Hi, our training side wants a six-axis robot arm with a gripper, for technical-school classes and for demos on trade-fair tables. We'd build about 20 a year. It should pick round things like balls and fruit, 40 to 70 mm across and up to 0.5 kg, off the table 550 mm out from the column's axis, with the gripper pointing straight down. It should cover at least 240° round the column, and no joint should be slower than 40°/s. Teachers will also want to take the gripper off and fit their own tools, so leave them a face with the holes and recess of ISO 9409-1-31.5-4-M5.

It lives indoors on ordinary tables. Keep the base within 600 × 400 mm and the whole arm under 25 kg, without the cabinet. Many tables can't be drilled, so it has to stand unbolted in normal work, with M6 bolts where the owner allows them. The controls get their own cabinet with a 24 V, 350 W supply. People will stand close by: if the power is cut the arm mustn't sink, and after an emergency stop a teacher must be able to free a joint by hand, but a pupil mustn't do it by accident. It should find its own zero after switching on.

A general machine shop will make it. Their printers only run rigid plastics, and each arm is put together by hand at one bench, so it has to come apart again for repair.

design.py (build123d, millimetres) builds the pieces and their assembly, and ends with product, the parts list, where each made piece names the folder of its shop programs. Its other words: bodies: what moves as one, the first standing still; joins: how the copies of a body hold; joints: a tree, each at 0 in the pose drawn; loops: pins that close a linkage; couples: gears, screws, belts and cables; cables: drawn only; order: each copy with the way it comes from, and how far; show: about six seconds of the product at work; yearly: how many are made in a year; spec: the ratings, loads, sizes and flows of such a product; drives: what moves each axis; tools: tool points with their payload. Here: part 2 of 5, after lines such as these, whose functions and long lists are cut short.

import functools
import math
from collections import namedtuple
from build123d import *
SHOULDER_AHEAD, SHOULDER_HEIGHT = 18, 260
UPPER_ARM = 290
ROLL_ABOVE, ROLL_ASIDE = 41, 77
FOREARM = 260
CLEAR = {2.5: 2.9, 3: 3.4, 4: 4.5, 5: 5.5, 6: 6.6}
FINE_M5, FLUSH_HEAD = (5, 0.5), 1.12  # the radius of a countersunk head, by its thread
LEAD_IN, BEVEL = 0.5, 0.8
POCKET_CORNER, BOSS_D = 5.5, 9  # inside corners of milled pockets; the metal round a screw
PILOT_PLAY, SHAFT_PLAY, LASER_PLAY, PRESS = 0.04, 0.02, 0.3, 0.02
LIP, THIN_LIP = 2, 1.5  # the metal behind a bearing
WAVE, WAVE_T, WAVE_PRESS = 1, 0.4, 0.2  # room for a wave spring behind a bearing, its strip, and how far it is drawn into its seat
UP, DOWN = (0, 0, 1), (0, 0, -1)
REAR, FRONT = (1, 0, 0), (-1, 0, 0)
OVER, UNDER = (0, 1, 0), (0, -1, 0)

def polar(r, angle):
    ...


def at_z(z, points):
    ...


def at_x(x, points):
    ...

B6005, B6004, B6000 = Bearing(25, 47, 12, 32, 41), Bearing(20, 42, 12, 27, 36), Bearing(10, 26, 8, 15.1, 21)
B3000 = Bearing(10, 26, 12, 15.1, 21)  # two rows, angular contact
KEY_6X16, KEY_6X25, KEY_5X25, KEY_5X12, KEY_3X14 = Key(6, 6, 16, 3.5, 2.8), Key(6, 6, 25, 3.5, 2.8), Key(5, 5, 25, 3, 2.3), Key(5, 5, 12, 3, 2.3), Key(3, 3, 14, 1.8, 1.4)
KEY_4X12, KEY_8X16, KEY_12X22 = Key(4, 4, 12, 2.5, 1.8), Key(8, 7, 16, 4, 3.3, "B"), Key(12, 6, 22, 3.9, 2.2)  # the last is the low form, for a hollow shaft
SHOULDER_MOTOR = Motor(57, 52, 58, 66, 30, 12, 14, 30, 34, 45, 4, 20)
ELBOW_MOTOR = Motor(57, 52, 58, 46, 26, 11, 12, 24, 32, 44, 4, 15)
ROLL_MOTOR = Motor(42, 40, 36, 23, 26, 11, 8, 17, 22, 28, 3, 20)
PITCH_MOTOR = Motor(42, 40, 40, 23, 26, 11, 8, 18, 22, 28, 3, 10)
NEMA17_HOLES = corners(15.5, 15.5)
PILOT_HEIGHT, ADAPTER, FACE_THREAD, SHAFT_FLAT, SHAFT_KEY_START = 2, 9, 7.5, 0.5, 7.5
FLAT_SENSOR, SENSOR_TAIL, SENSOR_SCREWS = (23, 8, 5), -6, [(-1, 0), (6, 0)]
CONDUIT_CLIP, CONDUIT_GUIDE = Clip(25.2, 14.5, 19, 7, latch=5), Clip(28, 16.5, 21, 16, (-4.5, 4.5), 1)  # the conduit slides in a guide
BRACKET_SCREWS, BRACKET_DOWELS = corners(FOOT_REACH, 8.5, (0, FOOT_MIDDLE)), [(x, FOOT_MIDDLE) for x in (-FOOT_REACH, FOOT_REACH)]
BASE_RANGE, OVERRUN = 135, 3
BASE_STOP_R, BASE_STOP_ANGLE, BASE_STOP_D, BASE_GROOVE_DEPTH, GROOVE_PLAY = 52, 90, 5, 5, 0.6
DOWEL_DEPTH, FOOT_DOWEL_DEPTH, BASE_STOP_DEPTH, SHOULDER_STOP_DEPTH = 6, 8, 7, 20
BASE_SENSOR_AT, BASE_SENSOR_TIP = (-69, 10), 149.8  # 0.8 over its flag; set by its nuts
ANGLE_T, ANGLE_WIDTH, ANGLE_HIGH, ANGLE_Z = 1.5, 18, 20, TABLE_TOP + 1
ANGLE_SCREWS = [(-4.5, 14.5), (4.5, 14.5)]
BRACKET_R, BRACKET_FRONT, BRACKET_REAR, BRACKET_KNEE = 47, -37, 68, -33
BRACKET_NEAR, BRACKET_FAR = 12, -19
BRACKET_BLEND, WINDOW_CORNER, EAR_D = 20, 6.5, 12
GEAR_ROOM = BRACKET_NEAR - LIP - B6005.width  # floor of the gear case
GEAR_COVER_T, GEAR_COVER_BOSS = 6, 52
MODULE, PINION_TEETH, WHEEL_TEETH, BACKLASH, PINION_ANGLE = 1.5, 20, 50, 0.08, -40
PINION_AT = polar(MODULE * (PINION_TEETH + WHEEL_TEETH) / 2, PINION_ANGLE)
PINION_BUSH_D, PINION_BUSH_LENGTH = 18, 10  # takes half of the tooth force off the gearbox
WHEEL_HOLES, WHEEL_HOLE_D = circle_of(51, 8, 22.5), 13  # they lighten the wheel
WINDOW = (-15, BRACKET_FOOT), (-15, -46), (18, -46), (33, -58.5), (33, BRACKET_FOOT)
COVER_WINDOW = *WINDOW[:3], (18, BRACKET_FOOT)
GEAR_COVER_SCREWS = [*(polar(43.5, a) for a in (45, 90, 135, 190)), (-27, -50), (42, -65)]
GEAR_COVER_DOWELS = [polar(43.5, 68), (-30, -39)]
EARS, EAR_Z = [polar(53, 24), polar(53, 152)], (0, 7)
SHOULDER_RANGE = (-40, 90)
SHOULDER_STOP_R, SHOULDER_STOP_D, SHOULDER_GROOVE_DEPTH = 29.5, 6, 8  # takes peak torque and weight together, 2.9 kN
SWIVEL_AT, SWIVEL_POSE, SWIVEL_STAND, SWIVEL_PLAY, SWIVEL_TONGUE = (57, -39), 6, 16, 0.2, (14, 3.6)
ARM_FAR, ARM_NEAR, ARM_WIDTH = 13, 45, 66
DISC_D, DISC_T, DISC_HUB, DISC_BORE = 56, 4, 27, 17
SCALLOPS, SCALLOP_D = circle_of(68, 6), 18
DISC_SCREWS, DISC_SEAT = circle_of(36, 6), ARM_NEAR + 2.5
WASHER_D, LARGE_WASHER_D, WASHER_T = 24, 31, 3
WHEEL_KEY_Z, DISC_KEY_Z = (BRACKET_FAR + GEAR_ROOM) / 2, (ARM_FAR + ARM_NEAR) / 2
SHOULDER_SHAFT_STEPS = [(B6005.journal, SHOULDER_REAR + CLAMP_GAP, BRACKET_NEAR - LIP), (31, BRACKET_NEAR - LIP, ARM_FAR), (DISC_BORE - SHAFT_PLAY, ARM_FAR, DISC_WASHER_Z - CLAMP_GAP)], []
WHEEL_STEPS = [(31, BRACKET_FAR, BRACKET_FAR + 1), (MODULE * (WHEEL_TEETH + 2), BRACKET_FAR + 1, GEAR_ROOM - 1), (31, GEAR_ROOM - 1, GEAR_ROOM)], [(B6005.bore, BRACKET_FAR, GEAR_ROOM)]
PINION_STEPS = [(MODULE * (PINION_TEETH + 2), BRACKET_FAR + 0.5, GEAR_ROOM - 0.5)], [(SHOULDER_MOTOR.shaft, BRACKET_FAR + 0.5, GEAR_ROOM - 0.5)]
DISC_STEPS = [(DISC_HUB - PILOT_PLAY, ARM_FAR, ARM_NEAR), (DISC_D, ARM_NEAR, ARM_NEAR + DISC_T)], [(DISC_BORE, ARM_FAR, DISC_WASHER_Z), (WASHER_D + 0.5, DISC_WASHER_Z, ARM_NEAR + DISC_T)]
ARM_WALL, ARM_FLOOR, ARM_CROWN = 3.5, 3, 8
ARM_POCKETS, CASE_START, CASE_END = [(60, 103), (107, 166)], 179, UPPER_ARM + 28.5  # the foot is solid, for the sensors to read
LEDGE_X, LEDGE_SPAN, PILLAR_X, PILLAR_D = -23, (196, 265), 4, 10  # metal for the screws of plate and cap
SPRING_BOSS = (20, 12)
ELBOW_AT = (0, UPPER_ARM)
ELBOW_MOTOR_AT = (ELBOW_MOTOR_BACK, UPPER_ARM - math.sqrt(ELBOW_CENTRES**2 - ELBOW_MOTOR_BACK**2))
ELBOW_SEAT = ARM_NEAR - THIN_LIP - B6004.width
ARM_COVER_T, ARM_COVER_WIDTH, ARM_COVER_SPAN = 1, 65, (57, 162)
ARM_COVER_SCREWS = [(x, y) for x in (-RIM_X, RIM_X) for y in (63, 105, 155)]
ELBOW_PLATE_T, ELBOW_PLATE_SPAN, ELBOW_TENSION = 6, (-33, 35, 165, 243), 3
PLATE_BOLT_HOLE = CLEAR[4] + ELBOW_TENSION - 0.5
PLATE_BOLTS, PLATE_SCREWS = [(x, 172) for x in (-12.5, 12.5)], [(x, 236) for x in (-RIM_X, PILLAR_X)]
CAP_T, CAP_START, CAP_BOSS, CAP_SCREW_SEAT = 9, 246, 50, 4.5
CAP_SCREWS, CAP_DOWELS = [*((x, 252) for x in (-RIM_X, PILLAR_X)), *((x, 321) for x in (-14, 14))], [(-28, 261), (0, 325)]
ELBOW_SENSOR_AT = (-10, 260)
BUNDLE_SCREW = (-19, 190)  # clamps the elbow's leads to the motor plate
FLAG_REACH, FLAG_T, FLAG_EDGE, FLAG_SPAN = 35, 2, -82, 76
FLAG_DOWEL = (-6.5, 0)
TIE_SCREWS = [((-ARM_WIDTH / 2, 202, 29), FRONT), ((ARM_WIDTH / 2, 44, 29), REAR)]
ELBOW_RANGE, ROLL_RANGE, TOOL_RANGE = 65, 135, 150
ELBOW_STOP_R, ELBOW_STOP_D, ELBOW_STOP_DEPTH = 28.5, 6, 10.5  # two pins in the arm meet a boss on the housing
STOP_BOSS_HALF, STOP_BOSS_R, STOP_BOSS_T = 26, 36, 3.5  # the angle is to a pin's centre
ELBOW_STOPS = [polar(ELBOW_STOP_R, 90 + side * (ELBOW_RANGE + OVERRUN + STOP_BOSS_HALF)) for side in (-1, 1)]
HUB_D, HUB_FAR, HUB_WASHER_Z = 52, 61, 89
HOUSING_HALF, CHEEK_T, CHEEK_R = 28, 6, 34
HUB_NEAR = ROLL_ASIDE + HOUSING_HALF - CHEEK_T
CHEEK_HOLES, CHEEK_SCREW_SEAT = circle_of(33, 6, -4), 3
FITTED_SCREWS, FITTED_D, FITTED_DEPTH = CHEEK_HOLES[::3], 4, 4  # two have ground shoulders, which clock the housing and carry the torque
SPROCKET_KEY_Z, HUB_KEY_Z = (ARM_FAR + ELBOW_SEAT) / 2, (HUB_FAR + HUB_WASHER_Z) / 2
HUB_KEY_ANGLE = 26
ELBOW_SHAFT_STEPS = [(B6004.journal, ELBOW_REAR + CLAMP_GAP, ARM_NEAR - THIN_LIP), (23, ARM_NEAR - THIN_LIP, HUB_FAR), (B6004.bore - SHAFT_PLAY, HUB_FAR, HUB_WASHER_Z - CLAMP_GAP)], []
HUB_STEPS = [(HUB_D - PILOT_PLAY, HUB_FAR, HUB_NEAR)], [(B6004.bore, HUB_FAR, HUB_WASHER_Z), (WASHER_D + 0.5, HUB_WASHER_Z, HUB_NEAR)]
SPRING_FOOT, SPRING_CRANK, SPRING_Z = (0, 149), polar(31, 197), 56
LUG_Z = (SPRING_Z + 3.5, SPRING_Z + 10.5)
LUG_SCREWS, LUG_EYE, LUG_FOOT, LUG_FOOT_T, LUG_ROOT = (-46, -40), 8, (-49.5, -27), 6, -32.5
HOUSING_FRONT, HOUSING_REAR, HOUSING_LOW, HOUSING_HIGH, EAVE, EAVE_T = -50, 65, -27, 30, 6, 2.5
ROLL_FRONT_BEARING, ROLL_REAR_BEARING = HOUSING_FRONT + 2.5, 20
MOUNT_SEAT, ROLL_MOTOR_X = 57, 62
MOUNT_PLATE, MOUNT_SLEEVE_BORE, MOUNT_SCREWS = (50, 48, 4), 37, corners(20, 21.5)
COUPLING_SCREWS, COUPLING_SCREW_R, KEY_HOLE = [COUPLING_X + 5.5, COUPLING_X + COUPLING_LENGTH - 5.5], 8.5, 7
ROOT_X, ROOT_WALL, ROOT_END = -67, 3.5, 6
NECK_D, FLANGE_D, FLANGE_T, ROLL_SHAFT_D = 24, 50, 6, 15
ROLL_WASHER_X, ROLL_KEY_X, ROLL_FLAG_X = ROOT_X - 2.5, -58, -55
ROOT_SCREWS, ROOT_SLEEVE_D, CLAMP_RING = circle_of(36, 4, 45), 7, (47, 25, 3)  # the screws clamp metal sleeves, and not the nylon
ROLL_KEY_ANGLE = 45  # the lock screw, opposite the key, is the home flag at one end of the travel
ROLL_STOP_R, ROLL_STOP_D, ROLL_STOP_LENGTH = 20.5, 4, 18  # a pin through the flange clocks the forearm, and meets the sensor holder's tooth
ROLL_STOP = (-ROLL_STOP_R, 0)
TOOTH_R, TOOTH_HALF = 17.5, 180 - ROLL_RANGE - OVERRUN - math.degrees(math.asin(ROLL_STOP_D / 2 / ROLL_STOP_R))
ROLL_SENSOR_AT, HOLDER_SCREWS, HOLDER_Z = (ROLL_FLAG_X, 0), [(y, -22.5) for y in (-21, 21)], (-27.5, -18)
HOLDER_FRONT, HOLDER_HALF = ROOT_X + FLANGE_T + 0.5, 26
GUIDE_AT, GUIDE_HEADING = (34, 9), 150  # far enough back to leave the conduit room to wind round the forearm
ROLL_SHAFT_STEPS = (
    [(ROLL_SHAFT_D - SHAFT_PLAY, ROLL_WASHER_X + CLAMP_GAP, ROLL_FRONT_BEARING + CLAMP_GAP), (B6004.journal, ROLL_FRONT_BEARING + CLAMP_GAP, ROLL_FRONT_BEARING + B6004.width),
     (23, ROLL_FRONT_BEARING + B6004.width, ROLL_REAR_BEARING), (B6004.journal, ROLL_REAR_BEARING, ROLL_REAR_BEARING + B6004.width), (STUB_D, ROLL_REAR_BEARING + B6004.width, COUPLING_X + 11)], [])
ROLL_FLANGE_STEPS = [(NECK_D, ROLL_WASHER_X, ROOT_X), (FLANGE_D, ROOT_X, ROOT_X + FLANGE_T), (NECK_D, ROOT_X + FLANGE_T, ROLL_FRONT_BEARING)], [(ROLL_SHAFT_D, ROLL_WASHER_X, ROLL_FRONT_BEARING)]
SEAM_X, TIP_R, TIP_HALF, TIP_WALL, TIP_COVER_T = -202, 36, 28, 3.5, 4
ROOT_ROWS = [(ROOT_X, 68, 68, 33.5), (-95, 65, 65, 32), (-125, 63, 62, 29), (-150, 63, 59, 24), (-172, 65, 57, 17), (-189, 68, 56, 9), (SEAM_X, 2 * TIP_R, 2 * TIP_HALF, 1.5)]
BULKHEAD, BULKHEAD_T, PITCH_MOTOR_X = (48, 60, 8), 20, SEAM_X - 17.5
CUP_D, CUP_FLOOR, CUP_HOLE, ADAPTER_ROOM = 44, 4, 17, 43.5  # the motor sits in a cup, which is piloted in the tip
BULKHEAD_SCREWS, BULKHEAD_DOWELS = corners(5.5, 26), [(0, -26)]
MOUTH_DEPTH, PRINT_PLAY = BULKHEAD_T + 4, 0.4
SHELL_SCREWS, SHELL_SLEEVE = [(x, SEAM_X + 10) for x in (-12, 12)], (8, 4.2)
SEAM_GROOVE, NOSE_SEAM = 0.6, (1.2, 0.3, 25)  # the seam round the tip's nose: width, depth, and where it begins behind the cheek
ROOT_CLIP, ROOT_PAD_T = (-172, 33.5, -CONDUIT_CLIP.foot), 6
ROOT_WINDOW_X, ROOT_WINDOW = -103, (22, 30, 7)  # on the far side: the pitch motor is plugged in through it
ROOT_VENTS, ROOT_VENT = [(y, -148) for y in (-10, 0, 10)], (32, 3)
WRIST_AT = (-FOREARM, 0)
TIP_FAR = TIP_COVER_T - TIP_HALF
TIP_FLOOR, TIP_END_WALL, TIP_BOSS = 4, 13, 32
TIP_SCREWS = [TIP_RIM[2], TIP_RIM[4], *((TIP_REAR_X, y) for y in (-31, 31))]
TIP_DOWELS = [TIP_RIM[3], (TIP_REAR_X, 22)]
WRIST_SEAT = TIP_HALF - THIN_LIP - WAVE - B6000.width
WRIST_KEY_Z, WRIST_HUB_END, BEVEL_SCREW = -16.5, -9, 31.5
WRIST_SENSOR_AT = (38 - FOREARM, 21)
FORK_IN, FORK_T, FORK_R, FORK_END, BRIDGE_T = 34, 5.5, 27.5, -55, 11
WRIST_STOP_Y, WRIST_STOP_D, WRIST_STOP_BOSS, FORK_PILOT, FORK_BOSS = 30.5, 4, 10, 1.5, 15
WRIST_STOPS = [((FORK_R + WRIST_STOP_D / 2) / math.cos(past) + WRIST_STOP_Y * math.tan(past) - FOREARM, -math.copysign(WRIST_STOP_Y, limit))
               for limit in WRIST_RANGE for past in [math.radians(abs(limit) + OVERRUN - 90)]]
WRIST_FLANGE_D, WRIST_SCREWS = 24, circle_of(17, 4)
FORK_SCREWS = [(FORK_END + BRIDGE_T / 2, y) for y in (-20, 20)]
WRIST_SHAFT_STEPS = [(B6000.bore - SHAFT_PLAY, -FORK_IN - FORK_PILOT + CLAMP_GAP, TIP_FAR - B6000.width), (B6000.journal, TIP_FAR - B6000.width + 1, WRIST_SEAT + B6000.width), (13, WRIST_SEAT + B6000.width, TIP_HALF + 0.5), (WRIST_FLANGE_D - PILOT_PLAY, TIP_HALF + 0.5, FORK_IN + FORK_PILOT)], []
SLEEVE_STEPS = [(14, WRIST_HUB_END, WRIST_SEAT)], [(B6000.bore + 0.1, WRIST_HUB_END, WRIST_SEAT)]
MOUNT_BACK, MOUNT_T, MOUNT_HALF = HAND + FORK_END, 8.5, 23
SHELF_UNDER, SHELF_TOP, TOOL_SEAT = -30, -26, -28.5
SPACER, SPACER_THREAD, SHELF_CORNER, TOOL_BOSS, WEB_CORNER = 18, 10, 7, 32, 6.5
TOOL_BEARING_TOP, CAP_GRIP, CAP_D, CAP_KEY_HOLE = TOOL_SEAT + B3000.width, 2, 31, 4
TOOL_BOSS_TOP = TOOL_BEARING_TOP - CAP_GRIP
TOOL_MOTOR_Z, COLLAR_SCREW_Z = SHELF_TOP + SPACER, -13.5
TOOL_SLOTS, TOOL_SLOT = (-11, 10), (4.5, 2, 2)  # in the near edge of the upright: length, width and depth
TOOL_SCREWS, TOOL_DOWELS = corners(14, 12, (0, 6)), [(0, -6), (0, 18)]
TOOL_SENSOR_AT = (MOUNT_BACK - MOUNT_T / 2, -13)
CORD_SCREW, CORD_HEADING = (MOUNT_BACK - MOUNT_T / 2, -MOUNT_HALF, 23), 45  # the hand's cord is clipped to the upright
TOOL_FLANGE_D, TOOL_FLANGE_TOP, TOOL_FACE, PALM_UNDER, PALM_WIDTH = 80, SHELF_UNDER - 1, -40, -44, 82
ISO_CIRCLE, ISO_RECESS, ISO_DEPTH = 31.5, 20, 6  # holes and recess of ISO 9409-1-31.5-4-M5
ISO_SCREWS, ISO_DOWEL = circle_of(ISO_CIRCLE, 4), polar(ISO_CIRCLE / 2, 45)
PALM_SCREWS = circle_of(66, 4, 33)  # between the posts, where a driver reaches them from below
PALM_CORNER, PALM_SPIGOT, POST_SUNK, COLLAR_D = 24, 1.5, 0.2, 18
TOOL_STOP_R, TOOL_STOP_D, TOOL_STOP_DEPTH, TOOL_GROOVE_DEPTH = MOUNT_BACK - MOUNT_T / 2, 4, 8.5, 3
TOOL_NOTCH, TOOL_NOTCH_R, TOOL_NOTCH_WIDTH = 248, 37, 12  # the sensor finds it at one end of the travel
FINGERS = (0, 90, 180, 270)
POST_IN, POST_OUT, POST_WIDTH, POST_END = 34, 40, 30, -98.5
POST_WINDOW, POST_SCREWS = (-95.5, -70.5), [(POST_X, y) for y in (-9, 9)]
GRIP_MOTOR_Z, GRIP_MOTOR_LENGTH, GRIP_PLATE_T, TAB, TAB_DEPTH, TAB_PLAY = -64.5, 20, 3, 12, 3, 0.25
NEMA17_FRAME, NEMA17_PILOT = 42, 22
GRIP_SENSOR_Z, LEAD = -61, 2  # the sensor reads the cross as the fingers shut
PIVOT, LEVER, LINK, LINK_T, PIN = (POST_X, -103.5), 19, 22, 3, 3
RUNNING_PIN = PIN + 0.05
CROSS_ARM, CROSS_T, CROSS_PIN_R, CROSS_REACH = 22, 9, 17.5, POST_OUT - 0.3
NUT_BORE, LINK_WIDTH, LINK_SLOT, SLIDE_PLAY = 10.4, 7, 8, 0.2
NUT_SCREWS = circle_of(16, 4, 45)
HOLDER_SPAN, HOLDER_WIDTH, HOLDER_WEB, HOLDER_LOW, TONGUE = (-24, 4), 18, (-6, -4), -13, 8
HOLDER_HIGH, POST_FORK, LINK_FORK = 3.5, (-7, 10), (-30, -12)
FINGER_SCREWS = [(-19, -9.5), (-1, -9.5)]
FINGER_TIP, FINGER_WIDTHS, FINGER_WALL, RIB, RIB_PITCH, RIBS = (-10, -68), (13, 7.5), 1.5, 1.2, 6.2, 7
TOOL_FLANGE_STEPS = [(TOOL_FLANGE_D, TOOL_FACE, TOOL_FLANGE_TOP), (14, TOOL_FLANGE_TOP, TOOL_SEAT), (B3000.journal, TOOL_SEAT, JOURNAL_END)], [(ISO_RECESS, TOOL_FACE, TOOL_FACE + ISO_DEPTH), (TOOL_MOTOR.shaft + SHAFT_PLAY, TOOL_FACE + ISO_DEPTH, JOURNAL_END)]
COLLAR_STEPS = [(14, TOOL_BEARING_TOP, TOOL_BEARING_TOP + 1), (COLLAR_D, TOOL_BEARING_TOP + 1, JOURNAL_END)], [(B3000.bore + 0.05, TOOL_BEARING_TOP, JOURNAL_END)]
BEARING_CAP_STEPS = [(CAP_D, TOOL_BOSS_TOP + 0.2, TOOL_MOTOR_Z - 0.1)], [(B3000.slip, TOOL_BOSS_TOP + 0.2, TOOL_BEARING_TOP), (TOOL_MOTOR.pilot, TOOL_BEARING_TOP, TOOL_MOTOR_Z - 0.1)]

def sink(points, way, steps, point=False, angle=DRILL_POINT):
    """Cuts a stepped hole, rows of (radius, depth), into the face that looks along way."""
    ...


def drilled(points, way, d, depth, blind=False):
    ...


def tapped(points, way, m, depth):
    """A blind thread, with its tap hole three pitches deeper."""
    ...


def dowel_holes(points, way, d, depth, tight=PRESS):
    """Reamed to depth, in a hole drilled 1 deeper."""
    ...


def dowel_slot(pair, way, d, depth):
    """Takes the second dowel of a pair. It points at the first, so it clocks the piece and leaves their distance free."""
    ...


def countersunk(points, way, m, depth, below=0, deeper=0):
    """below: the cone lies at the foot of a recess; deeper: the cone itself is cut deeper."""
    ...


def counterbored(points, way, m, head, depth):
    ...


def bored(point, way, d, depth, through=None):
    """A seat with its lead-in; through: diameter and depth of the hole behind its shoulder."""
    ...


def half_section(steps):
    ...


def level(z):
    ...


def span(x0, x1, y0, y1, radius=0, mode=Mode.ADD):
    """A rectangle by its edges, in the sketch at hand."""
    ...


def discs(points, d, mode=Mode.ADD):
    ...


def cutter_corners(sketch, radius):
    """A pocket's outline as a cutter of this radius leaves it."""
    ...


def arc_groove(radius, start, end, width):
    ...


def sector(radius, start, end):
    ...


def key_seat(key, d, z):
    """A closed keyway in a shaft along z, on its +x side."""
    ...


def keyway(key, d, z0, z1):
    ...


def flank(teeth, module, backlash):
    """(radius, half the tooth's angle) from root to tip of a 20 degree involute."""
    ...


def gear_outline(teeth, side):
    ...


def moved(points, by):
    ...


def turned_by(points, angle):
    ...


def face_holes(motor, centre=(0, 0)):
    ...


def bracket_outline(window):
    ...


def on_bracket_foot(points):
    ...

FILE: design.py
def make_shoulder_bracket():
    with BuildPart() as part:
        extrude(level(BRACKET_FAR) * bracket_outline(WINDOW), BRACKET_NEAR - BRACKET_FAR, dir=UP)
        with BuildSketch(level(EAR_Z[0])) as ears:
            add(bracket_outline(WINDOW))
            with Locations(*(Pos(x, y) * Rot(0, 0, math.degrees(math.atan2(y, x))) * Pos(-EAR_D / 2, 0) for x, y in EARS)):
                SlotCenterToCenter(EAR_D, EAR_D)
            fillet([v for v in ears.vertices() if v.Y > 0 and math.hypot(v.X, v.Y) < BRACKET_R + 1], POCKET_CORNER)
        extrude(amount=EAR_Z[1] - EAR_Z[0])
        drilled(at_z(EAR_Z[1], EARS), UP, 5, EAR_Z[1] - EAR_Z[0])
        with BuildSketch(level(BRACKET_FAR)):  # gear case
            Circle(MODULE * (WHEEL_TEETH + 2) / 2 + 1)
            discs([PINION_AT], MODULE * (PINION_TEETH + 2) + 4)
        extrude(amount=GEAR_ROOM - BRACKET_FAR, mode=Mode.SUBTRACT)
        bored((0, 0, GEAR_ROOM), DOWN, B6005.seat, B6005.width, (B6005.abutment, B6005.width + LIP))
        bored((*PINION_AT, GEAR_ROOM), DOWN, PINION_BUSH_D - 2 * PRESS, PINION_BUSH_LENGTH)
        with BuildSketch(level(BRACKET_NEAR)):  # its ends stop the upper arm
            arc_groove(SHOULDER_STOP_R, 90 + SHOULDER_RANGE[0] - OVERRUN, 90 + SHOULDER_RANGE[1] + OVERRUN, SHOULDER_STOP_D + GROOVE_PLAY)
        extrude(amount=-SHOULDER_GROOVE_DEPTH, mode=Mode.SUBTRACT)
        tapped([(*SWIVEL_AT, BRACKET_NEAR)], UP, 4, 7.5)
        tapped(at_z(BRACKET_FAR, GEAR_COVER_SCREWS), DOWN, 3, 7.5)
        dowel_holes(at_z(BRACKET_FAR, GEAR_COVER_DOWELS), DOWN, 3, DOWEL_DEPTH)
        tapped(on_bracket_foot(BRACKET_SCREWS), UNDER, 5, 12)
        dowel_holes(on_bracket_foot(BRACKET_DOWELS[:1]), UNDER, 4, FOOT_DOWEL_DEPTH, 0)
        dowel_slot(on_bracket_foot(BRACKET_DOWELS), UNDER, 4, FOOT_DOWEL_DEPTH)
        tapped([(BRACKET_FRONT, ANGLE_Z + z - SHOULDER_HEIGHT, -BASE_SENSOR_AT[1] - y) for y, z in ANGLE_SCREWS], FRONT, 3, 5.5)
    return part.part


def make_gear_cover():
    back = BRACKET_FAR - GEAR_COVER_T
    with BuildPart() as part:
        extrude(level(back) * bracket_outline(COVER_WINDOW), GEAR_COVER_T, dir=UP)
        with BuildSketch(level(back)):
            Circle(GEAR_COVER_BOSS / 2)
        extrude(amount=GEAR_COVER_T - B6005.width - WAVE - LIP)
        bored((0, 0, BRACKET_FAR), UP, B6005.slip, B6005.width + WAVE, (B6005.abutment, B6005.width + WAVE + LIP))
        bored((*PINION_AT, back), DOWN, SHOULDER_MOTOR.pilot, GEAR_COVER_T)
        countersunk(at_z(BRACKET_FAR, face_holes(SHOULDER_MOTOR, PINION_AT)), UP, 4, GEAR_COVER_T)
        drilled(at_z(BRACKET_FAR, GEAR_COVER_SCREWS), UP, CLEAR[3], GEAR_COVER_T)
        drilled(at_z(BRACKET_FAR, GEAR_COVER_DOWELS[:1]), UP, 3, GEAR_COVER_T)
        dowel_slot(at_z(BRACKET_FAR, GEAR_COVER_DOWELS), UP, 3, GEAR_COVER_T)
    return part.part


def make_shoulder_shaft():
    steps = SHOULDER_SHAFT_STEPS[0]
    with BuildPart() as part:
        revolve(half_section(SHOULDER_SHAFT_STEPS), Axis.Z)
        tapped([(0, 0, steps[0][1])], DOWN, 6, 11)
        tapped([(0, 0, steps[-1][2])], UP, 6, 11)
        key_seat(KEY_8X16, B6005.bore, WHEEL_KEY_Z)
        key_seat(KEY_5X25, DISC_BORE, DISC_KEY_Z)
    return part.part


def make_shoulder_wheel():
    with BuildPart() as part:
        revolve(half_section(WHEEL_STEPS), Axis.Z)
        extrude(level(BRACKET_FAR) * gear_outline(WHEEL_TEETH, flank(WHEEL_TEETH, MODULE, BACKLASH)), GEAR_ROOM - BRACKET_FAR, dir=UP, mode=Mode.INTERSECT)
        keyway(KEY_8X16, B6005.bore, BRACKET_FAR, GEAR_ROOM)
        drilled(at_z(GEAR_ROOM - 1, WHEEL_HOLES), UP, WHEEL_HOLE_D, GEAR_ROOM - BRACKET_FAR - 2)
    return part.part


def make_shoulder_pinion():
    with BuildPart() as part:
        revolve(half_section(PINION_STEPS), Axis.Z)
        extrude(level(BRACKET_FAR) * gear_outline(PINION_TEETH, flank(PINION_TEETH, MODULE, BACKLASH)), GEAR_ROOM - BRACKET_FAR, dir=UP, mode=Mode.INTERSECT)
        keyway(KEY_5X12, SHOULDER_MOTOR.shaft, BRACKET_FAR, GEAR_ROOM)
    return part.part


def make_shoulder_disc():
    with BuildPart() as part:
        revolve(half_section(DISC_STEPS), Axis.Z)
        counterbored(at_z(ARM_NEAR + DISC_T, DISC_SCREWS), UP, 4, ARM_NEAR + DISC_T - DISC_SEAT, DISC_T)
        with BuildSketch(level(ARM_NEAR)):  # scallops in line with the screws
            discs(SCALLOPS, SCALLOP_D)
        extrude(amount=DISC_T, mode=Mode.SUBTRACT)
        keyway(KEY_5X25, DISC_BORE, ARM_FAR, ARM_NEAR + DISC_T)
    return part.part


def washer(d, bore, t, dowel=None):
    with BuildPart() as part:
        with BuildSketch():
            Circle(d / 2)
            Circle(bore / 2, mode=Mode.SUBTRACT)
            if dowel:  # a notch in the bore takes it
                with Locations((dowel[0] / 2, 0)):
                    SlotCenterToCenter(abs(dowel[0]), 3 + LASER_PLAY, mode=Mode.SUBTRACT)
        extrude(amount=t)
    return part.part


def make_end_washer():
    return washer(WASHER_D, CLEAR[6], WASHER_T)


def make_flag_washer():
    return washer(WASHER_D, CLEAR[6], WASHER_T, FLAG_DOWEL)


def make_disc_washer():
    return washer(WASHER_D, CLEAR[6], WASHER_T)


def make_large_end_washer():
    return washer(LARGE_WASHER_D, CLEAR[6], WASHER_T)


# ================================================================ upper arm and axis 3
def make_upper_arm():
    inside, depth = ARM_WIDTH / 2 - ARM_WALL, ARM_NEAR - ARM_FLOOR - ARM_FAR
    with BuildSketch() as light:  # two pockets with a rib between them
        for ends in ARM_POCKETS:
            span(-inside, inside, *ends)
        for x, y in ARM_COVER_SCREWS:
            with Locations((math.copysign(ARM_WIDTH / 2, x), y)):
                SlotCenterToCenter(ARM_WIDTH - 2 * abs(x), BOSS_D, mode=Mode.SUBTRACT)
        with Locations((0, SPRING_FOOT[1] + SPRING_BOSS[0] / 2)):
            SlotCenterToCenter(*SPRING_BOSS, rotation=90, mode=Mode.SUBTRACT)
    with BuildSketch() as case:  # chain case
        span(-inside, inside, CASE_START, UPPER_ARM)
        discs([ELBOW_AT], 2 * inside)
        span(-inside, LEDGE_X, *LEDGE_SPAN, mode=Mode.SUBTRACT)
        span(-inside, inside, CASE_END, UPPER_ARM + inside, mode=Mode.SUBTRACT)
    with BuildSketch() as pillar:  # stands between the chain's runs
        with Locations((PILLAR_X, (PLATE_SCREWS[1][1] + CAP_SCREWS[1][1]) / 2)):
            SlotCenterToCenter(CAP_SCREWS[1][1] - PLATE_SCREWS[1][1], PILLAR_D, rotation=90)
    with BuildSketch() as deep:
        span(LEDGE_X, inside, CASE_START, CAP_SCREWS[1][1])
        add(pillar.sketch, mode=Mode.SUBTRACT)
    with BuildPart() as part:
        with BuildSketch(level(ARM_FAR)):
            with Locations((0, (UPPER_ARM + ARM_CROWN) / 2)):
                SlotCenterToCenter(UPPER_ARM + ARM_CROWN, ARM_WIDTH, rotation=90)
        extrude(amount=ARM_NEAR - ARM_FAR)
        chamfer(part.faces().sort_by(Axis.Z)[-1].edges(), BEVEL)
        extrude([level(ARM_FAR) * f for f in cutter_corners(light.sketch, POCKET_CORNER)], depth, dir=UP, mode=Mode.SUBTRACT)
        extrude([level(ARM_FAR) * f for f in cutter_corners(case.sketch, POCKET_CORNER)], ELBOW_SEAT - ARM_FAR, dir=UP, mode=Mode.SUBTRACT)
        extrude([level(ARM_FAR) * f for f in cutter_corners(deep.sketch, POCKET_CORNER)], depth, dir=UP, mode=Mode.SUBTRACT)
        extrude(level(ARM_FAR) * pillar.sketch, depth, dir=UP)
        bored((0, 0, ARM_NEAR), UP, DISC_HUB, ARM_NEAR - ARM_FAR)
        bored((*ELBOW_AT, ELBOW_SEAT), DOWN, B6004.seat, B6004.width, (B6004.abutment, ARM_NEAR - ELBOW_SEAT))
        tapped(at_z(ARM_NEAR, DISC_SCREWS), UP, 4, 11)
        tapped([(*SPRING_FOOT, ARM_NEAR)], UP, 5, 9)
        drilled(at_z(ARM_NEAR, PLATE_BOLTS), UP, PLATE_BOLT_HOLE, ARM_NEAR - ARM_FAR)
        dowel_holes(at_z(ARM_NEAR, moved(ELBOW_STOPS, ELBOW_AT)), UP, ELBOW_STOP_D, ELBOW_STOP_DEPTH)
        tapped(at_z(ARM_FAR, ARM_COVER_SCREWS), DOWN, 3, 7.5)
        tapped(at_z(ARM_FAR, PLATE_SCREWS + CAP_SCREWS), DOWN, 4, 11.5)
        dowel_holes(at_z(ARM_FAR, CAP_DOWELS), DOWN, 3, DOWEL_DEPTH)
        dowel_holes([(0, SHOULDER_STOP_R, ARM_FAR)], DOWN, SHOULDER_STOP_D, SHOULDER_STOP_DEPTH)
        for point, way in TIE_SCREWS:
            tapped([point], way, 3, 4.5)
    return part.part


def make_arm_cover():
    with BuildPart() as part:
        with BuildSketch():
            span(-ARM_COVER_WIDTH / 2, ARM_COVER_WIDTH / 2, *ARM_COVER_SPAN, 3)
            discs(ARM_COVER_SCREWS, CLEAR[3], Mode.SUBTRACT)
        extrude(amount=ARM_COVER_T)
    return part.part


def make_elbow_motor_plate():
    with BuildPart() as part:
        with BuildSketch(level(ARM_FAR - ELBOW_PLATE_T)):
            span(*ELBOW_PLATE_SPAN, 3)
            with Locations(*PLATE_SCREWS):  # slots to take up the chain
                SlotCenterToCenter(ELBOW_TENSION, CLEAR[4], rotation=90, mode=Mode.SUBTRACT)
        extrude(amount=ELBOW_PLATE_T)
        drilled([(*ELBOW_MOTOR_AT, ARM_FAR)], UP, ELBOW_MOTOR.pilot, ELBOW_PLATE_T)
        countersunk(at_z(ARM_FAR, face_holes(ELBOW_MOTOR, ELBOW_MOTOR_AT)), UP, 4, ELBOW_PLATE_T)
        drilled(at_z(ARM_FAR, PLATE_BOLTS), UP, 4, ELBOW_PLATE_T)
        drilled([(*BUNDLE_SCREW, ARM_FAR)], UP, 3, ELBOW_PLATE_T)
    return part.part


def make_elbow_cap():
    with BuildPart() as part:
        with BuildSketch(level(ARM_FAR - CAP_T)):
            span(-ARM_WIDTH / 2, ARM_WIDTH / 2, CAP_START, UPPER_ARM + ARM_CROWN)
            discs([(0, UPPER_ARM + ARM_CROWN)], ARM_WIDTH)
        extrude(amount=CAP_T)
        with BuildSketch(level(ARM_FAR - CAP_T)):
            discs([ELBOW_AT], CAP_BOSS)
        extrude(amount=CAP_T - B6004.width - WAVE - THIN_LIP)
        bored((*ELBOW_AT, ARM_FAR), UP, B6004.slip, B6004.width + WAVE, (B6004.abutment, B6004.width + WAVE + THIN_LIP))
        counterbored(at_z(ARM_FAR - CAP_T, CAP_SCREWS), DOWN, 4, CAP_SCREW_SEAT, CAP_T)
        drilled(at_z(ARM_FAR, CAP_DOWELS[:1]), UP, 3, CAP_T)
        dowel_slot(at_z(ARM_FAR, CAP_DOWELS), UP, 3, CAP_T)
        drilled(at_z(ARM_FAR, moved(SENSOR_SCREWS, ELBOW_SENSOR_AT)), UP, 3, CAP_T)
    return part.part


def make_elbow_shaft():
    steps = ELBOW_SHAFT_STEPS[0]
    with BuildPart() as part:
        revolve(half_section(ELBOW_SHAFT_STEPS), Axis.Z)
        tapped([(0, 0, steps[0][1])], DOWN, 6, 13)
        dowel_holes([(*FLAG_DOWEL, steps[0][1])], DOWN, 3, 5)
        tapped([(0, 0, steps[-1][2])], UP, 6, 11)
        key_seat(KEY_6X16, B6004.bore, SPROCKET_KEY_Z)
        key_seat(KEY_6X25, B6004.bore, HUB_KEY_Z)
    return part.part


def make_elbow_hub():
    with BuildPart() as part:
        revolve(half_section(HUB_STEPS), Axis.Z)
        tapped(at_z(HUB_NEAR, turned_by(CHEEK_HOLES, -HUB_KEY_ANGLE)), UP, 3, 11)
        drilled(at_z(HUB_NEAR, turned_by(FITTED_SCREWS, -HUB_KEY_ANGLE)), UP, FITTED_D, FITTED_DEPTH)
        keyway(KEY_6X25, B6004.bore, HUB_FAR, HUB_NEAR)
    return part.part


def make_elbow_flag():
    edge = FLAG_EDGE - HUB_KEY_ANGLE
    with BuildPart() as part:
        with BuildSketch():
            Circle(WASHER_D / 2)
            add(sector(FLAG_REACH, edge - FLAG_SPAN, edge))
            Circle(CLEAR[6] / 2, mode=Mode.SUBTRACT)
        extrude(amount=FLAG_T)
        drilled([(*FLAG_DOWEL, FLAG_T)], UP, 3, FLAG_T)
    return part.part


def make_spring_lug():
    """Hangs under the elbow housing; its origin is on the elbow axis."""
    top = ROLL_ABOVE + HOUSING_LOW
    with BuildPart() as part:
        with BuildSketch(level(LUG_Z[0])):
            SlotArc(Edge.make_line(SPRING_CRANK, (LUG_ROOT, top - LUG_FOOT_T + 1)), LUG_EYE)
            span(*LUG_FOOT, top - LUG_FOOT_T, top)
        extrude(amount=LUG_Z[1] - LUG_Z[0])
        drilled([(*SPRING_CRANK, LUG_Z[1])], UP, 4, LUG_Z[1] - LUG_Z[0])
        drilled([(x, top, sum(LUG_Z) / 2) for x in LUG_SCREWS], OVER, CLEAR[3], LUG_FOOT_T)
    return part.part

# ================================================================ elbow housing and axis 4
def make_elbow_housing():
    elbow, cheek, tail = (0, -ROLL_ABOVE), HOUSING_HALF - CHEEK_T, HOUSING_REAR + EAVE
    with BuildPart() as part:
        with BuildSketch(level(-HOUSING_HALF)):
            span(HOUSING_FRONT, tail, HOUSING_LOW, HOUSING_HIGH)
            span(HOUSING_REAR, tail, HOUSING_LOW + EAVE_T, HOUSING_HIGH - EAVE_T, mode=Mode.SUBTRACT)
            discs([elbow], HUB_D, Mode.SUBTRACT)  # the hub's seat
        extrude(amount=2 * HOUSING_HALF)
        with BuildSketch(level(cheek)) as side:
            span(HOUSING_FRONT, HOUSING_REAR, HOUSING_LOW, 0)
            span(-CHEEK_R, CHEEK_R, -ROLL_ABOVE, HOUSING_LOW)
            discs([elbow], 2 * CHEEK_R)
            fillet([v for v in side.vertices() if abs(v.Y - HOUSING_LOW) < 0.01 and abs(abs(v.X) - CHEEK_R) < 0.01], 3.5)
        extrude(amount=CHEEK_T)
        with BuildSketch(level(-HOUSING_HALF)):  # the boss that the stop pins meet
            with Locations(elbow):
                add(sector(STOP_BOSS_R, 90 - STOP_BOSS_HALF + OVERRUN, 90 + STOP_BOSS_HALF - OVERRUN))
                Circle(HUB_D / 2, mode=Mode.SUBTRACT)
            discs(moved([polar(ELBOW_STOP_R, 90 + side * STOP_BOSS_HALF) for side in (-1, 1)], elbow), ELBOW_STOP_D + GROOVE_PLAY, Mode.SUBTRACT)
        extrude(amount=-STOP_BOSS_T)
        with BuildSketch(Plane.YZ.offset(MOUNT_SEAT)):
            span(HOUSING_LOW + EAVE_T, HOUSING_HIGH - EAVE_T, EAVE_T - HOUSING_HALF, HOUSING_HALF - EAVE_T, 3.5)
        extrude(amount=HOUSING_REAR - MOUNT_SEAT, mode=Mode.SUBTRACT)
        bored((MOUNT_SEAT, 0, 0), REAR, B6004.slip, MOUNT_SEAT - ROLL_FRONT_BEARING, (B6004.abutment, MOUNT_SEAT - HOUSING_FRONT))
        tapped(at_x(MOUNT_SEAT, MOUNT_SCREWS), REAR, 3, 8.5)
        counterbored(at_z(HOUSING_HALF, moved(CHEEK_HOLES, elbow)), UP, 3, CHEEK_SCREW_SEAT, CHEEK_T)
        drilled(at_z(HOUSING_HALF, moved(FITTED_SCREWS, elbow)), UP, FITTED_D, CHEEK_T)
        tapped([(x, HOUSING_LOW, sum(LUG_Z) / 2 - ROLL_ASIDE) for x in LUG_SCREWS], UNDER, 3, 7)
        drilled([(COUPLING_SCREWS[1], HOUSING_HIGH, -COUPLING_SCREW_R)], OVER, CLEAR[4], HOUSING_HIGH / 2)  # the key frees the motor from the coupling
        tapped(at_x(HOUSING_FRONT, HOLDER_SCREWS), FRONT, 4, 7)
        tapped(at_z(-HOUSING_HALF, moved(turned_by([(along, CONDUIT_GUIDE.foot) for along in CONDUIT_GUIDE.screws], GUIDE_HEADING), GUIDE_AT)), DOWN, 3, 5)
    return part.part


# The pieces on the roll axis are drawn with z along it, x toward the far side.
def make_roll_shaft():
    with BuildPart() as part:
        revolve(half_section(ROLL_SHAFT_STEPS), Axis.Z)
        tapped([(0, 0, ROLL_SHAFT_STEPS[0][0][1])], DOWN, 6, 11)
        key_seat(KEY_5X12, ROLL_SHAFT_D, ROLL_KEY_X)
    return part.part


def make_roll_flange():
    with BuildPart() as part:
        revolve(half_section(ROLL_FLANGE_STEPS), Axis.Z)
        drilled(at_z(ROOT_X, turned_by(ROOT_SCREWS, -ROLL_KEY_ANGLE)), DOWN, 4, FLANGE_T)
        drilled(at_z(ROOT_X, turned_by([ROLL_STOP], -ROLL_KEY_ANGLE)), DOWN, ROLL_STOP_D - PRESS, FLANGE_T)
        drilled([(-NECK_D / 2, 0, ROLL_FLAG_X)], FRONT, 4, NECK_D / 2)
        keyway(KEY_5X12, ROLL_SHAFT_D, ROLL_WASHER_X, ROLL_FRONT_BEARING)
    return part.part


def make_roll_motor_mount():
    start = ROLL_REAR_BEARING + B6004.width + WAVE
    with BuildPart() as part:
        with BuildSketch(level(MOUNT_SEAT)):
            RectangleRounded(*MOUNT_PLATE)
        extrude(amount=ROLL_MOTOR_X - MOUNT_SEAT)
        with BuildSketch(level(start)):  # the sleeve holds the rear bearing
            Circle((B6004.outside - PILOT_PLAY) / 2)
            Circle(MOUNT_SLEEVE_BORE / 2, mode=Mode.SUBTRACT)
        extrude(amount=MOUNT_SEAT - start)
        chamfer(part.faces().sort_by(Axis.Z)[0].outer_wire().edges(), LEAD_IN)
        bored((0, 0, ROLL_MOTOR_X), UP, ROLL_MOTOR.pilot, PILOT_HEIGHT + 0.2, (12, ROLL_MOTOR_X - MOUNT_SEAT))
        countersunk(at_z(MOUNT_SEAT, face_holes(ROLL_MOTOR)), DOWN, 3, ROLL_MOTOR_X - MOUNT_SEAT)
        drilled([(z, y, ROLL_MOTOR_X) for y, z in MOUNT_SCREWS], UP, CLEAR[3], ROLL_MOTOR_X - MOUNT_SEAT)
        drilled([(COUPLING_SCREW_R, B6004.outside / 2, z) for z in COUPLING_SCREWS], OVER, KEY_HOLE, 10)  # the key reaches the coupling's screws
    return part.part


def make_sensor_holder():
    back, face = (-z for z in HOLDER_Z)
    with BuildPart() as part:
        with BuildSketch(level(HOLDER_FRONT)):
            add(sector(back, -TOOTH_HALF, TOOTH_HALF))  # its flanks stop the roll axis
            span(face, back, -HOLDER_HALF, HOLDER_HALF, 1)
            Circle(TOOTH_R, mode=Mode.SUBTRACT)
        extrude(amount=HOUSING_FRONT - HOLDER_FRONT)
        drilled([(back, 0, ROLL_FLAG_X)], REAR, 5, back - face + 1)
        drilled([(-z, y, HOUSING_FRONT) for y, z in HOLDER_SCREWS], UP, CLEAR[4], HOUSING_FRONT - HOLDER_FRONT)
    return part.part


def make_clamp_ring():
    outside, bore, t = CLAMP_RING
    with BuildPart() as part:
        with BuildSketch():
            Circle(outside / 2)
            Circle(bore / 2, mode=Mode.SUBTRACT)
            discs(ROOT_SCREWS, CLEAR[4], Mode.SUBTRACT)
        extrude(amount=t)
    return part.part


# ================================================================ forearm and axis 5
def make_forearm_root():
    room = [(ROOT_X - ROOT_END, *ROOT_ROWS[0][1:]), *ROOT_ROWS[1:-3]]
    mouth = (BULKHEAD[0] + PRINT_PLAY, BULKHEAD[1] + PRINT_PLAY, BULKHEAD[2])
    with BuildPart() as part:
        for z, height, width, corner in ROOT_ROWS:
            with BuildSketch(level(z)):
                RectangleRounded(width, height, corner)
        loft()
        chamfer(part.faces().sort_by(Axis.Z)[0].edges(), SEAM_GROOVE)
        for z, height, width, corner in room:
            with BuildSketch(level(z)):
                RectangleRounded(width - 2 * ROOT_WALL, height - 2 * ROOT_WALL, corner - ROOT_WALL)
        with BuildSketch(level(SEAM_X + MOUTH_DEPTH)):
            RectangleRounded(*mouth)
        loft(mode=Mode.SUBTRACT)
        with BuildSketch(level(SEAM_X)):
            RectangleRounded(*mouth)
        extrude(amount=MOUTH_DEPTH, mode=Mode.SUBTRACT)
        with BuildSketch(Plane.XZ.offset(-ROOT_CLIP[1])):  # pad for the conduit's clip
            discs([(0, ROOT_CLIP[0])], BOSS_D)
        extrude(amount=ROOT_PAD_T)
        drilled([(0, ROOT_CLIP[1], ROOT_CLIP[0])], OVER, CLEAR[3], ROOT_PAD_T)
        drilled([(0, 0, ROOT_X)], UP, NECK_D + PRINT_PLAY, ROOT_END)
        drilled(at_z(ROOT_X, ROOT_SCREWS), UP, ROOT_SLEEVE_D + 0.2, ROOT_END)
        drilled([(*ROLL_STOP, ROOT_X)], UP, ROLL_STOP_D + 0.2, ROOT_END)
        with BuildSketch(Plane.YZ):
            with Locations((0, ROOT_WINDOW_X)):
                RectangleRounded(*ROOT_WINDOW)
            with Locations(*ROOT_VENTS):
                SlotOverall(*ROOT_VENT, rotation=90)
        extrude(amount=TIP_R, mode=Mode.SUBTRACT)
        for way in (OVER, UNDER):
            drilled([(x, way[1] * TIP_R, z) for x, z in SHELL_SCREWS], way, SHELL_SLEEVE[0] + 0.2, 8)
    return part.part


def make_pitch_motor_mount():
    back, front, adapter = SEAM_X + BULKHEAD_T, PITCH_MOTOR_X - CUP_FLOOR, PITCH_MOTOR_X + PITCH_MOTOR.gearbox - ADAPTER
    with BuildPart() as part:
        with BuildSketch(level(SEAM_X)):
            RectangleRounded(*BULKHEAD)
        extrude(amount=BULKHEAD_T)
        with BuildSketch(level(front)):
            Circle((CUP_D - PILOT_PLAY) / 2)
        extrude(amount=SEAM_X - front)
        for end in (0, -1):
            chamfer(part.faces().sort_by(Axis.Z)[end].edges(), LEAD_IN)
        with BuildSketch(level(adapter - 0.5)):
            RectangleRounded(ADAPTER_ROOM, ADAPTER_ROOM, POCKET_CORNER)
        extrude(amount=BULKHEAD_T, mode=Mode.SUBTRACT)
        drilled([(0, 0, back)], UP, PITCH_MOTOR.barrel + 0.6, back - PITCH_MOTOR_X)
        bored((0, 0, PITCH_MOTOR_X), UP, PITCH_MOTOR.pilot, PILOT_HEIGHT + 0.2, (CUP_HOLE, CUP_FLOOR))
        countersunk(at_z(front, face_holes(PITCH_MOTOR)), DOWN, 3, CUP_FLOOR)
        drilled(at_z(back, BULKHEAD_SCREWS), UP, CLEAR[4], BULKHEAD_T)
        drilled(at_z(back, BULKHEAD_DOWELS), UP, 3, BULKHEAD_T)
        for way in (OVER, UNDER):
            tapped([(x, way[1] * BULKHEAD[1] / 2, z) for x, z in SHELL_SCREWS], way, 3, 7)
    return part.part


def tip_outline():
    span(-FOREARM, SEAM_X, -TIP_R, TIP_R)
    discs([WRIST_AT], 2 * TIP_R)


def make_forearm_tip():
    inside = TIP_R - TIP_WALL
    with BuildSketch() as room:
        span(-FOREARM, SEAM_X - TIP_END_WALL, -inside, inside)
        discs([WRIST_AT], 2 * inside)
        discs([*TIP_SCREWS[:2], TIP_DOWELS[0]], BOSS_D, Mode.SUBTRACT)
    with BuildPart() as part:
        with BuildSketch(level(TIP_FAR)):
            tip_outline()
        extrude(amount=TIP_HALF - TIP_FAR)
        chamfer(part.faces().sort_by(Axis.Z)[-1].edges(), BEVEL)
        width, depth, start = NOSE_SEAM
        with BuildSketch(level(TIP_HALF)):
            with Locations(*((-FOREARM, y) for y in (-TIP_R, TIP_R))):
                SlotOverall(2 * (TIP_R - start), width, rotation=90)
        extrude(amount=-depth, mode=Mode.SUBTRACT)
        extrude([level(TIP_FAR) * f for f in cutter_corners(room.sketch, POCKET_CORNER)], TIP_HALF - TIP_FLOOR - TIP_FAR, dir=UP, mode=Mode.SUBTRACT)
        with BuildSketch(level(WRIST_SEAT)):
            discs([WRIST_AT], TIP_BOSS)
        extrude(amount=TIP_HALF - TIP_FLOOR - WRIST_SEAT)
        bored((*WRIST_AT, WRIST_SEAT), DOWN, B6000.slip, B6000.width + WAVE, (B6000.abutment, TIP_HALF - WRIST_SEAT))
        tapped(at_z(TIP_FAR, TIP_SCREWS), DOWN, 3, 7)
        dowel_holes(at_z(TIP_FAR, TIP_DOWELS), DOWN, 3, DOWEL_DEPTH)
        bored((SEAM_X, 0, 0), REAR, CUP_D, TIP_END_WALL + 1)
        tapped([(SEAM_X, y, z) for z, y in BULKHEAD_SCREWS], REAR, 4, 9)
        dowel_holes([(SEAM_X, y, z) for z, y in BULKHEAD_DOWELS], REAR, 3, DOWEL_DEPTH)
    return part.part


def make_tip_cover():
    with BuildPart() as part:
        with BuildSketch(level(-TIP_HALF)):
            tip_outline()
        extrude(amount=TIP_COVER_T)
        with BuildSketch(level(-TIP_HALF)):  # bosses for the bearing and the stops
            discs([WRIST_AT], TIP_BOSS)
            discs(WRIST_STOPS, WRIST_STOP_BOSS)
        extrude(amount=TIP_COVER_T - B6000.width - THIN_LIP)
        bored((*WRIST_AT, TIP_FAR), UP, B6000.slip, B6000.width, (B6000.abutment, B6000.width + THIN_LIP))
        countersunk(at_z(-TIP_HALF, TIP_SCREWS), DOWN, 3, TIP_COVER_T)
        drilled(at_z(TIP_FAR, TIP_DOWELS[:1] + moved(turned_by(SENSOR_SCREWS, 180), WRIST_SENSOR_AT)), UP, 3, TIP_COVER_T)
        dowel_slot(at_z(TIP_FAR, TIP_DOWELS), UP, 3, TIP_COVER_T)
        drilled(at_z(TIP_FAR, WRIST_STOPS), UP, WRIST_STOP_D - PRESS, B6000.width + THIN_LIP)
    return part.part


def make_wrist_shaft():
    with BuildPart() as part:
        revolve(half_section(WRIST_SHAFT_STEPS), Axis.Z)
        drilled(at_z(FORK_IN + FORK_PILOT, WRIST_SCREWS), UP, 3, FORK_IN + 1 - TIP_HALF)
        tapped([(0, 0, WRIST_SHAFT_STEPS[0][0][1])], DOWN, 5, 9.5)
        key_seat(KEY_3X14, B6000.bore, WRIST_KEY_Z)
    return part.part


def make_wrist_sleeve():
    with BuildPart() as part:
        revolve(half_section(SLEEVE_STEPS), Axis.Z)
    return part.part


def cheek_outline():
    span(FORK_END, 0, -FORK_R, FORK_R)
    Circle(FORK_R)


def make_wrist_bracket():
    with BuildPart() as part:
        with BuildSketch(level(FORK_IN)):
            cheek_outline()
        extrude(amount=FORK_T)
        chamfer(part.faces().sort_by(Axis.Z)[-1].edges(), LEAD_IN)
        with BuildSketch(level(-FORK_IN)):  # bridge
            span(FORK_END, FORK_END + BRIDGE_T, -FORK_R, FORK_R)
        extrude(amount=2 * FORK_IN)
        bored((0, 0, FORK_IN), DOWN, WRIST_FLANGE_D, FORK_PILOT)
        drilled(at_z(FORK_IN + FORK_T, WRIST_SCREWS), UP, CLEAR[3], FORK_T)
        tapped(at_z(-FORK_IN, FORK_SCREWS), DOWN, 4, 8)
        drilled([(FORK_END, y, z) for z, y in TOOL_SCREWS], FRONT, 4, BRIDGE_T)
        drilled([(FORK_END, y, z) for z, y in TOOL_DOWELS], FRONT, 3 - PRESS, BRIDGE_T)
    return part.part


def make_far_cheek():
    with BuildPart() as part:
        with BuildSketch(level(-FORK_IN - FORK_T)):
            cheek_outline()
        extrude(amount=FORK_T)
        chamfer(part.faces().sort_by(Axis.Z)[0].edges(), LEAD_IN)
        with BuildSketch(level(-FORK_IN)):
            Circle(FORK_BOSS / 2)
        extrude(amount=FORK_IN + TIP_FAR - B6000.width)
        bored((0, 0, TIP_FAR - B6000.width), UP, B6000.bore, 3.5, (CLEAR[5], FORK_T + 2))
        drilled(at_z(-FORK_IN, FORK_SCREWS), UP, CLEAR[4], FORK_T)
    return part.part


# ================================================================ axis 6 and gripper
def make_tool_mount():
    face = MOUNT_BACK - MOUNT_T
    with BuildPart() as part:
        with BuildSketch(level(SHELF_UNDER)) as shelf:
            span(-MOUNT_HALF, MOUNT_BACK, -MOUNT_HALF, MOUNT_HALF)
            fillet(shelf.vertices().group_by(Axis.X)[0], SHELF_CORNER)
        extrude(amount=SHELF_TOP - SHELF_UNDER)
        with BuildSketch(level(SHELF_UNDER)):
            span(face, MOUNT_BACK, -MOUNT_HALF, MOUNT_HALF)
        extrude(amount=FORK_R - SHELF_UNDER)
        with BuildSketch(level(SHELF_TOP)):
            x = face - WEB_CORNER
            y = math.sqrt((TOOL_BOSS / 2 + WEB_CORNER) ** 2 - x**2)
            Polygon((0, 0), (x, -y), (face, -y), (face, y), (x, y), align=None)  # a web to the upright
            discs([(x, -y), (x, y)], 2 * WEB_CORNER, Mode.SUBTRACT)
            Circle(TOOL_BOSS / 2)
        extrude(amount=TOOL_BOSS_TOP - SHELF_TOP)
        bored((0, 0, TOOL_BOSS_TOP), UP, B3000.seat, TOOL_BOSS_TOP - TOOL_SEAT, (B3000.abutment, TOOL_BOSS_TOP - SHELF_UNDER))
        drilled(at_z(SHELF_UNDER, NEMA17_HOLES), DOWN, 3, SHELF_TOP - SHELF_UNDER)
        dowel_holes([(TOOL_STOP_R, 0, SHELF_UNDER)], DOWN, TOOL_STOP_D, TOOL_STOP_DEPTH)
        countersunk(at_x(face, TOOL_SCREWS), FRONT, 4, MOUNT_T)
        drilled(at_x(face, TOOL_DOWELS[:1]), FRONT, 3, MOUNT_T)
        dowel_slot(at_x(face, TOOL_DOWELS), FRONT, 3, MOUNT_T)
        tapped([(TOOL_SENSOR_AT[0], MOUNT_HALF, TOOL_SENSOR_AT[1] - along) for along, _ in SENSOR_SCREWS], OVER, 3, 6)
        tapped([CORD_SCREW], UNDER, 3, 5)
        with BuildSketch(Plane.XZ.offset(MOUNT_HALF)):
            with Locations(*((MOUNT_BACK, z) for z in TOOL_SLOTS)):
                SlotOverall(2 * TOOL_SLOT[0], TOOL_SLOT[1])
        extrude(amount=-TOOL_SLOT[2], mode=Mode.SUBTRACT)
    return part.part


def make_tool_flange():
    t = TOOL_FLANGE_TOP - TOOL_FACE
    with BuildPart() as part:
        revolve(half_section(TOOL_FLANGE_STEPS), Axis.Z)
        with BuildSketch(level(TOOL_FLANGE_TOP)):  # its ends stop the hand
            arc_groove(TOOL_STOP_R, -TOOL_RANGE - OVERRUN, TOOL_RANGE + OVERRUN, TOOL_STOP_D + GROOVE_PLAY)
        extrude(amount=-TOOL_GROOVE_DEPTH, mode=Mode.SUBTRACT)
        with BuildSketch(level(TOOL_FACE)):
            discs([polar(TOOL_NOTCH_R, TOOL_NOTCH)], TOOL_NOTCH_WIDTH)
        extrude(amount=t, mode=Mode.SUBTRACT)
        drilled(at_z(TOOL_FACE, ISO_SCREWS), DOWN, 5, t)
        drilled(at_z(TOOL_FACE, PALM_SCREWS), DOWN, 4, t)
        drilled([(*ISO_DOWEL, TOOL_FACE)], DOWN, 5, t)
        drilled([(-B3000.bore / 2, 0, COLLAR_SCREW_Z)], FRONT, 3.1, B3000.bore / 2)
    return part.part


def make_bearing_cap():
    """Holds the tool bearing down, and centres the gearbox on it."""
    with BuildPart() as part:
        revolve(half_section(BEARING_CAP_STEPS), Axis.Z)
        drilled([(-CAP_D / 2, 0, COLLAR_SCREW_Z)], FRONT, CAP_KEY_HOLE, CAP_D / 2)
    return part.part


def make_tool_collar():
    with BuildPart() as part:
        revolve(half_section(COLLAR_STEPS), Axis.Z)
        drilled([(-COLLAR_D / 2, 0, COLLAR_SCREW_Z)], FRONT, 3, COLLAR_D / 2)
    return part.part


def all_round(points):
    return [p for a in FINGERS for p in turned_by(points, a)]


def make_palm_plate():
    t = TOOL_FACE - PALM_UNDER
    with BuildPart() as part:
        with BuildSketch(level(PALM_UNDER)) as outline:
            Rectangle(PALM_WIDTH, PALM_WIDTH)
            chamfer(outline.vertices(), PALM_CORNER)
        extrude(amount=t)
        with BuildSketch(level(TOOL_FACE)):  # spigot for the tool flange
            Circle((ISO_RECESS - PILOT_PLAY) / 2)
        extrude(amount=PALM_SPIGOT)
        chamfer(part.faces().sort_by(Axis.Z)[-1].edges(), LEAD_IN)
        drilled(at_z(TOOL_FACE, PALM_SCREWS), UP, CLEAR[4], t)
        drilled([(*ISO_DOWEL, TOOL_FACE)], UP, 5 - PRESS, t)
        countersunk(at_z(TOOL_FACE, all_round(POST_SCREWS)), UP, 3, t, deeper=POST_SUNK)
    return part.part


def gripper_post(sensor):
    with BuildPart() as part:
        with BuildSketch(Plane.YZ.offset(POST_IN)) as face:
            span(-POST_WIDTH / 2, POST_WIDTH / 2, POST_END, PALM_UNDER)
            span(-TONGUE / 2, TONGUE / 2, PIVOT[1] - 3, POST_END)
            span(-(CROSS_ARM + SLIDE_PLAY) / 2, (CROSS_ARM + SLIDE_PLAY) / 2, *POST_WINDOW, mode=Mode.SUBTRACT)
        extrude(amount=POST_OUT - POST_IN)
        chamfer(part.faces().sort_by(Axis.Z)[0].edges().filter_by(Axis.Y), 1.5)
        with BuildSketch(Plane.YZ.offset(POST_IN)):  # takes a tab of the motor plate, which rests on its lower face
            with Locations((0, GRIP_MOTOR_Z - (GRIP_PLATE_T - TAB_PLAY) / 2)):
                SlotCenterToCenter(TAB, GRIP_PLATE_T + TAB_PLAY)
        extrude(amount=TAB_DEPTH, mode=Mode.SUBTRACT)
        tapped(at_z(PALM_UNDER, POST_SCREWS), UP, 3, 7)
        drilled([(PIVOT[0], TONGUE / 2, PIVOT[1])], OVER, RUNNING_PIN, TONGUE)
        if sensor:  # the far post carries the sensor, the near one the leads' clip
            drilled([(POST_OUT, 0, GRIP_SENSOR_Z - along) for along, _ in SENSOR_SCREWS], REAR, 3, POST_OUT - POST_IN)
    return part.part


def make_gripper_post():
    return gripper_post(sensor=False)


def make_sensor_post():
    return gripper_post(sensor=True)


def make_grip_motor_plate():
    with BuildPart() as part:
        with BuildSketch():
            RectangleRounded(NEMA17_FRAME, NEMA17_FRAME, 3)
            for angle in FINGERS[:2]:
                Rectangle(2 * POST_IN, TAB + 6, rotation=angle)
                Rectangle(2 * (POST_IN + TAB_DEPTH) - 1, TAB - 0.4, rotation=angle)
            Circle((NEMA17_PILOT + LASER_PLAY) / 2, mode=Mode.SUBTRACT)
            discs(NEMA17_HOLES, CLEAR[3], Mode.SUBTRACT)
        extrude(amount=GRIP_PLATE_T)
    return part.part


def make_gripper_cross():
    with BuildPart() as part:
        with BuildSketch(level(-CROSS_T / 2)) as outline:
            for angle in FINGERS[:2]:
                Rectangle(2 * CROSS_REACH, CROSS_ARM, rotation=angle)
            fillet([v for v in outline.vertices() if math.hypot(v.X, v.Y) < CROSS_ARM], 2.5)
            Circle(NUT_BORE / 2, mode=Mode.SUBTRACT)
            with PolarLocations(CROSS_PIN_R + 0.5, len(FINGERS)):
                SlotCenterToCenter(LINK_SLOT, LINK_T + 2 * SLIDE_PLAY, mode=Mode.SUBTRACT)
        extrude(amount=CROSS_T)
        drilled(at_z(CROSS_T / 2, NUT_SCREWS), UP, 3.2, CROSS_T)
        for side in (-1, 1):
            drilled([(side * CROSS_PIN_R, CROSS_ARM / 2, 0)], OVER, PIN - 0.05, CROSS_ARM)
            drilled([(CROSS_ARM / 2, side * CROSS_PIN_R, 0)], REAR, PIN - 0.05, CROSS_ARM)
        tapped([(CROSS_REACH, 0, 0)], REAR, 3, 9.5)  # a flush steel screw is the sensor's flag
        sink([(CROSS_REACH, 0, 0)], REAR, [(FLUSH_HEAD * 3, 0)], point=True, angle=90)
    return part.part


def make_finger_link():
    with BuildPart() as part:
        with BuildSketch():
            with Locations((LINK / 2, 0)):
                SlotCenterToCenter(LINK, LINK_WIDTH)
        extrude(amount=LINK_T)
        drilled(at_z(LINK_T, [(0, 0), (LINK, 0)]), UP, RUNNING_PIN, LINK_T)
    return part.part


def make_finger_holder():
    """Drawn in side view, from its pivot: x outward, y up."""
    half = HOLDER_WIDTH / 2
    with BuildPart() as part:
        with BuildSketch(level(-half)) as side:
            span(*HOLDER_SPAN, HOLDER_LOW, HOLDER_HIGH)
            fillet(side.vertices().group_by(Axis.Y)[-1], HOLDER_HIGH)
        extrude(amount=HOLDER_WIDTH)
        with BuildSketch(Plane.XZ.offset(-HOLDER_WEB[1])):  # forks for the post and the link
            span(*POST_FORK, -(TONGUE + SLIDE_PLAY) / 2, (TONGUE + SLIDE_PLAY) / 2, 2)
            span(*LINK_FORK, -LINK_T / 2 - SLIDE_PLAY, LINK_T / 2 + SLIDE_PLAY, 1.6)
        extrude(amount=HOLDER_WEB[1] - HOLDER_HIGH, mode=Mode.SUBTRACT)
        with BuildSketch(Plane.XZ.offset(-HOLDER_WEB[0])):
            span(*HOLDER_SPAN, -FINGER_WIDTHS[0] / 2, FINGER_WIDTHS[0] / 2)
        extrude(amount=HOLDER_WEB[0] - HOLDER_LOW, mode=Mode.SUBTRACT)
        drilled(at_z(half, [(0, 0), (-LEVER, 0)]), UP, PIN - PRESS, HOLDER_WIDTH)
        drilled([(FINGER_TIP[0], FINGER_SCREWS[0][1], half)], UP, 4, HOLDER_WIDTH)
        drilled(at_z(half, FINGER_SCREWS), UP, CLEAR[2.5], half)
        drilled(at_z(0, FINGER_SCREWS), UP, 2.5, half)
    return part.part
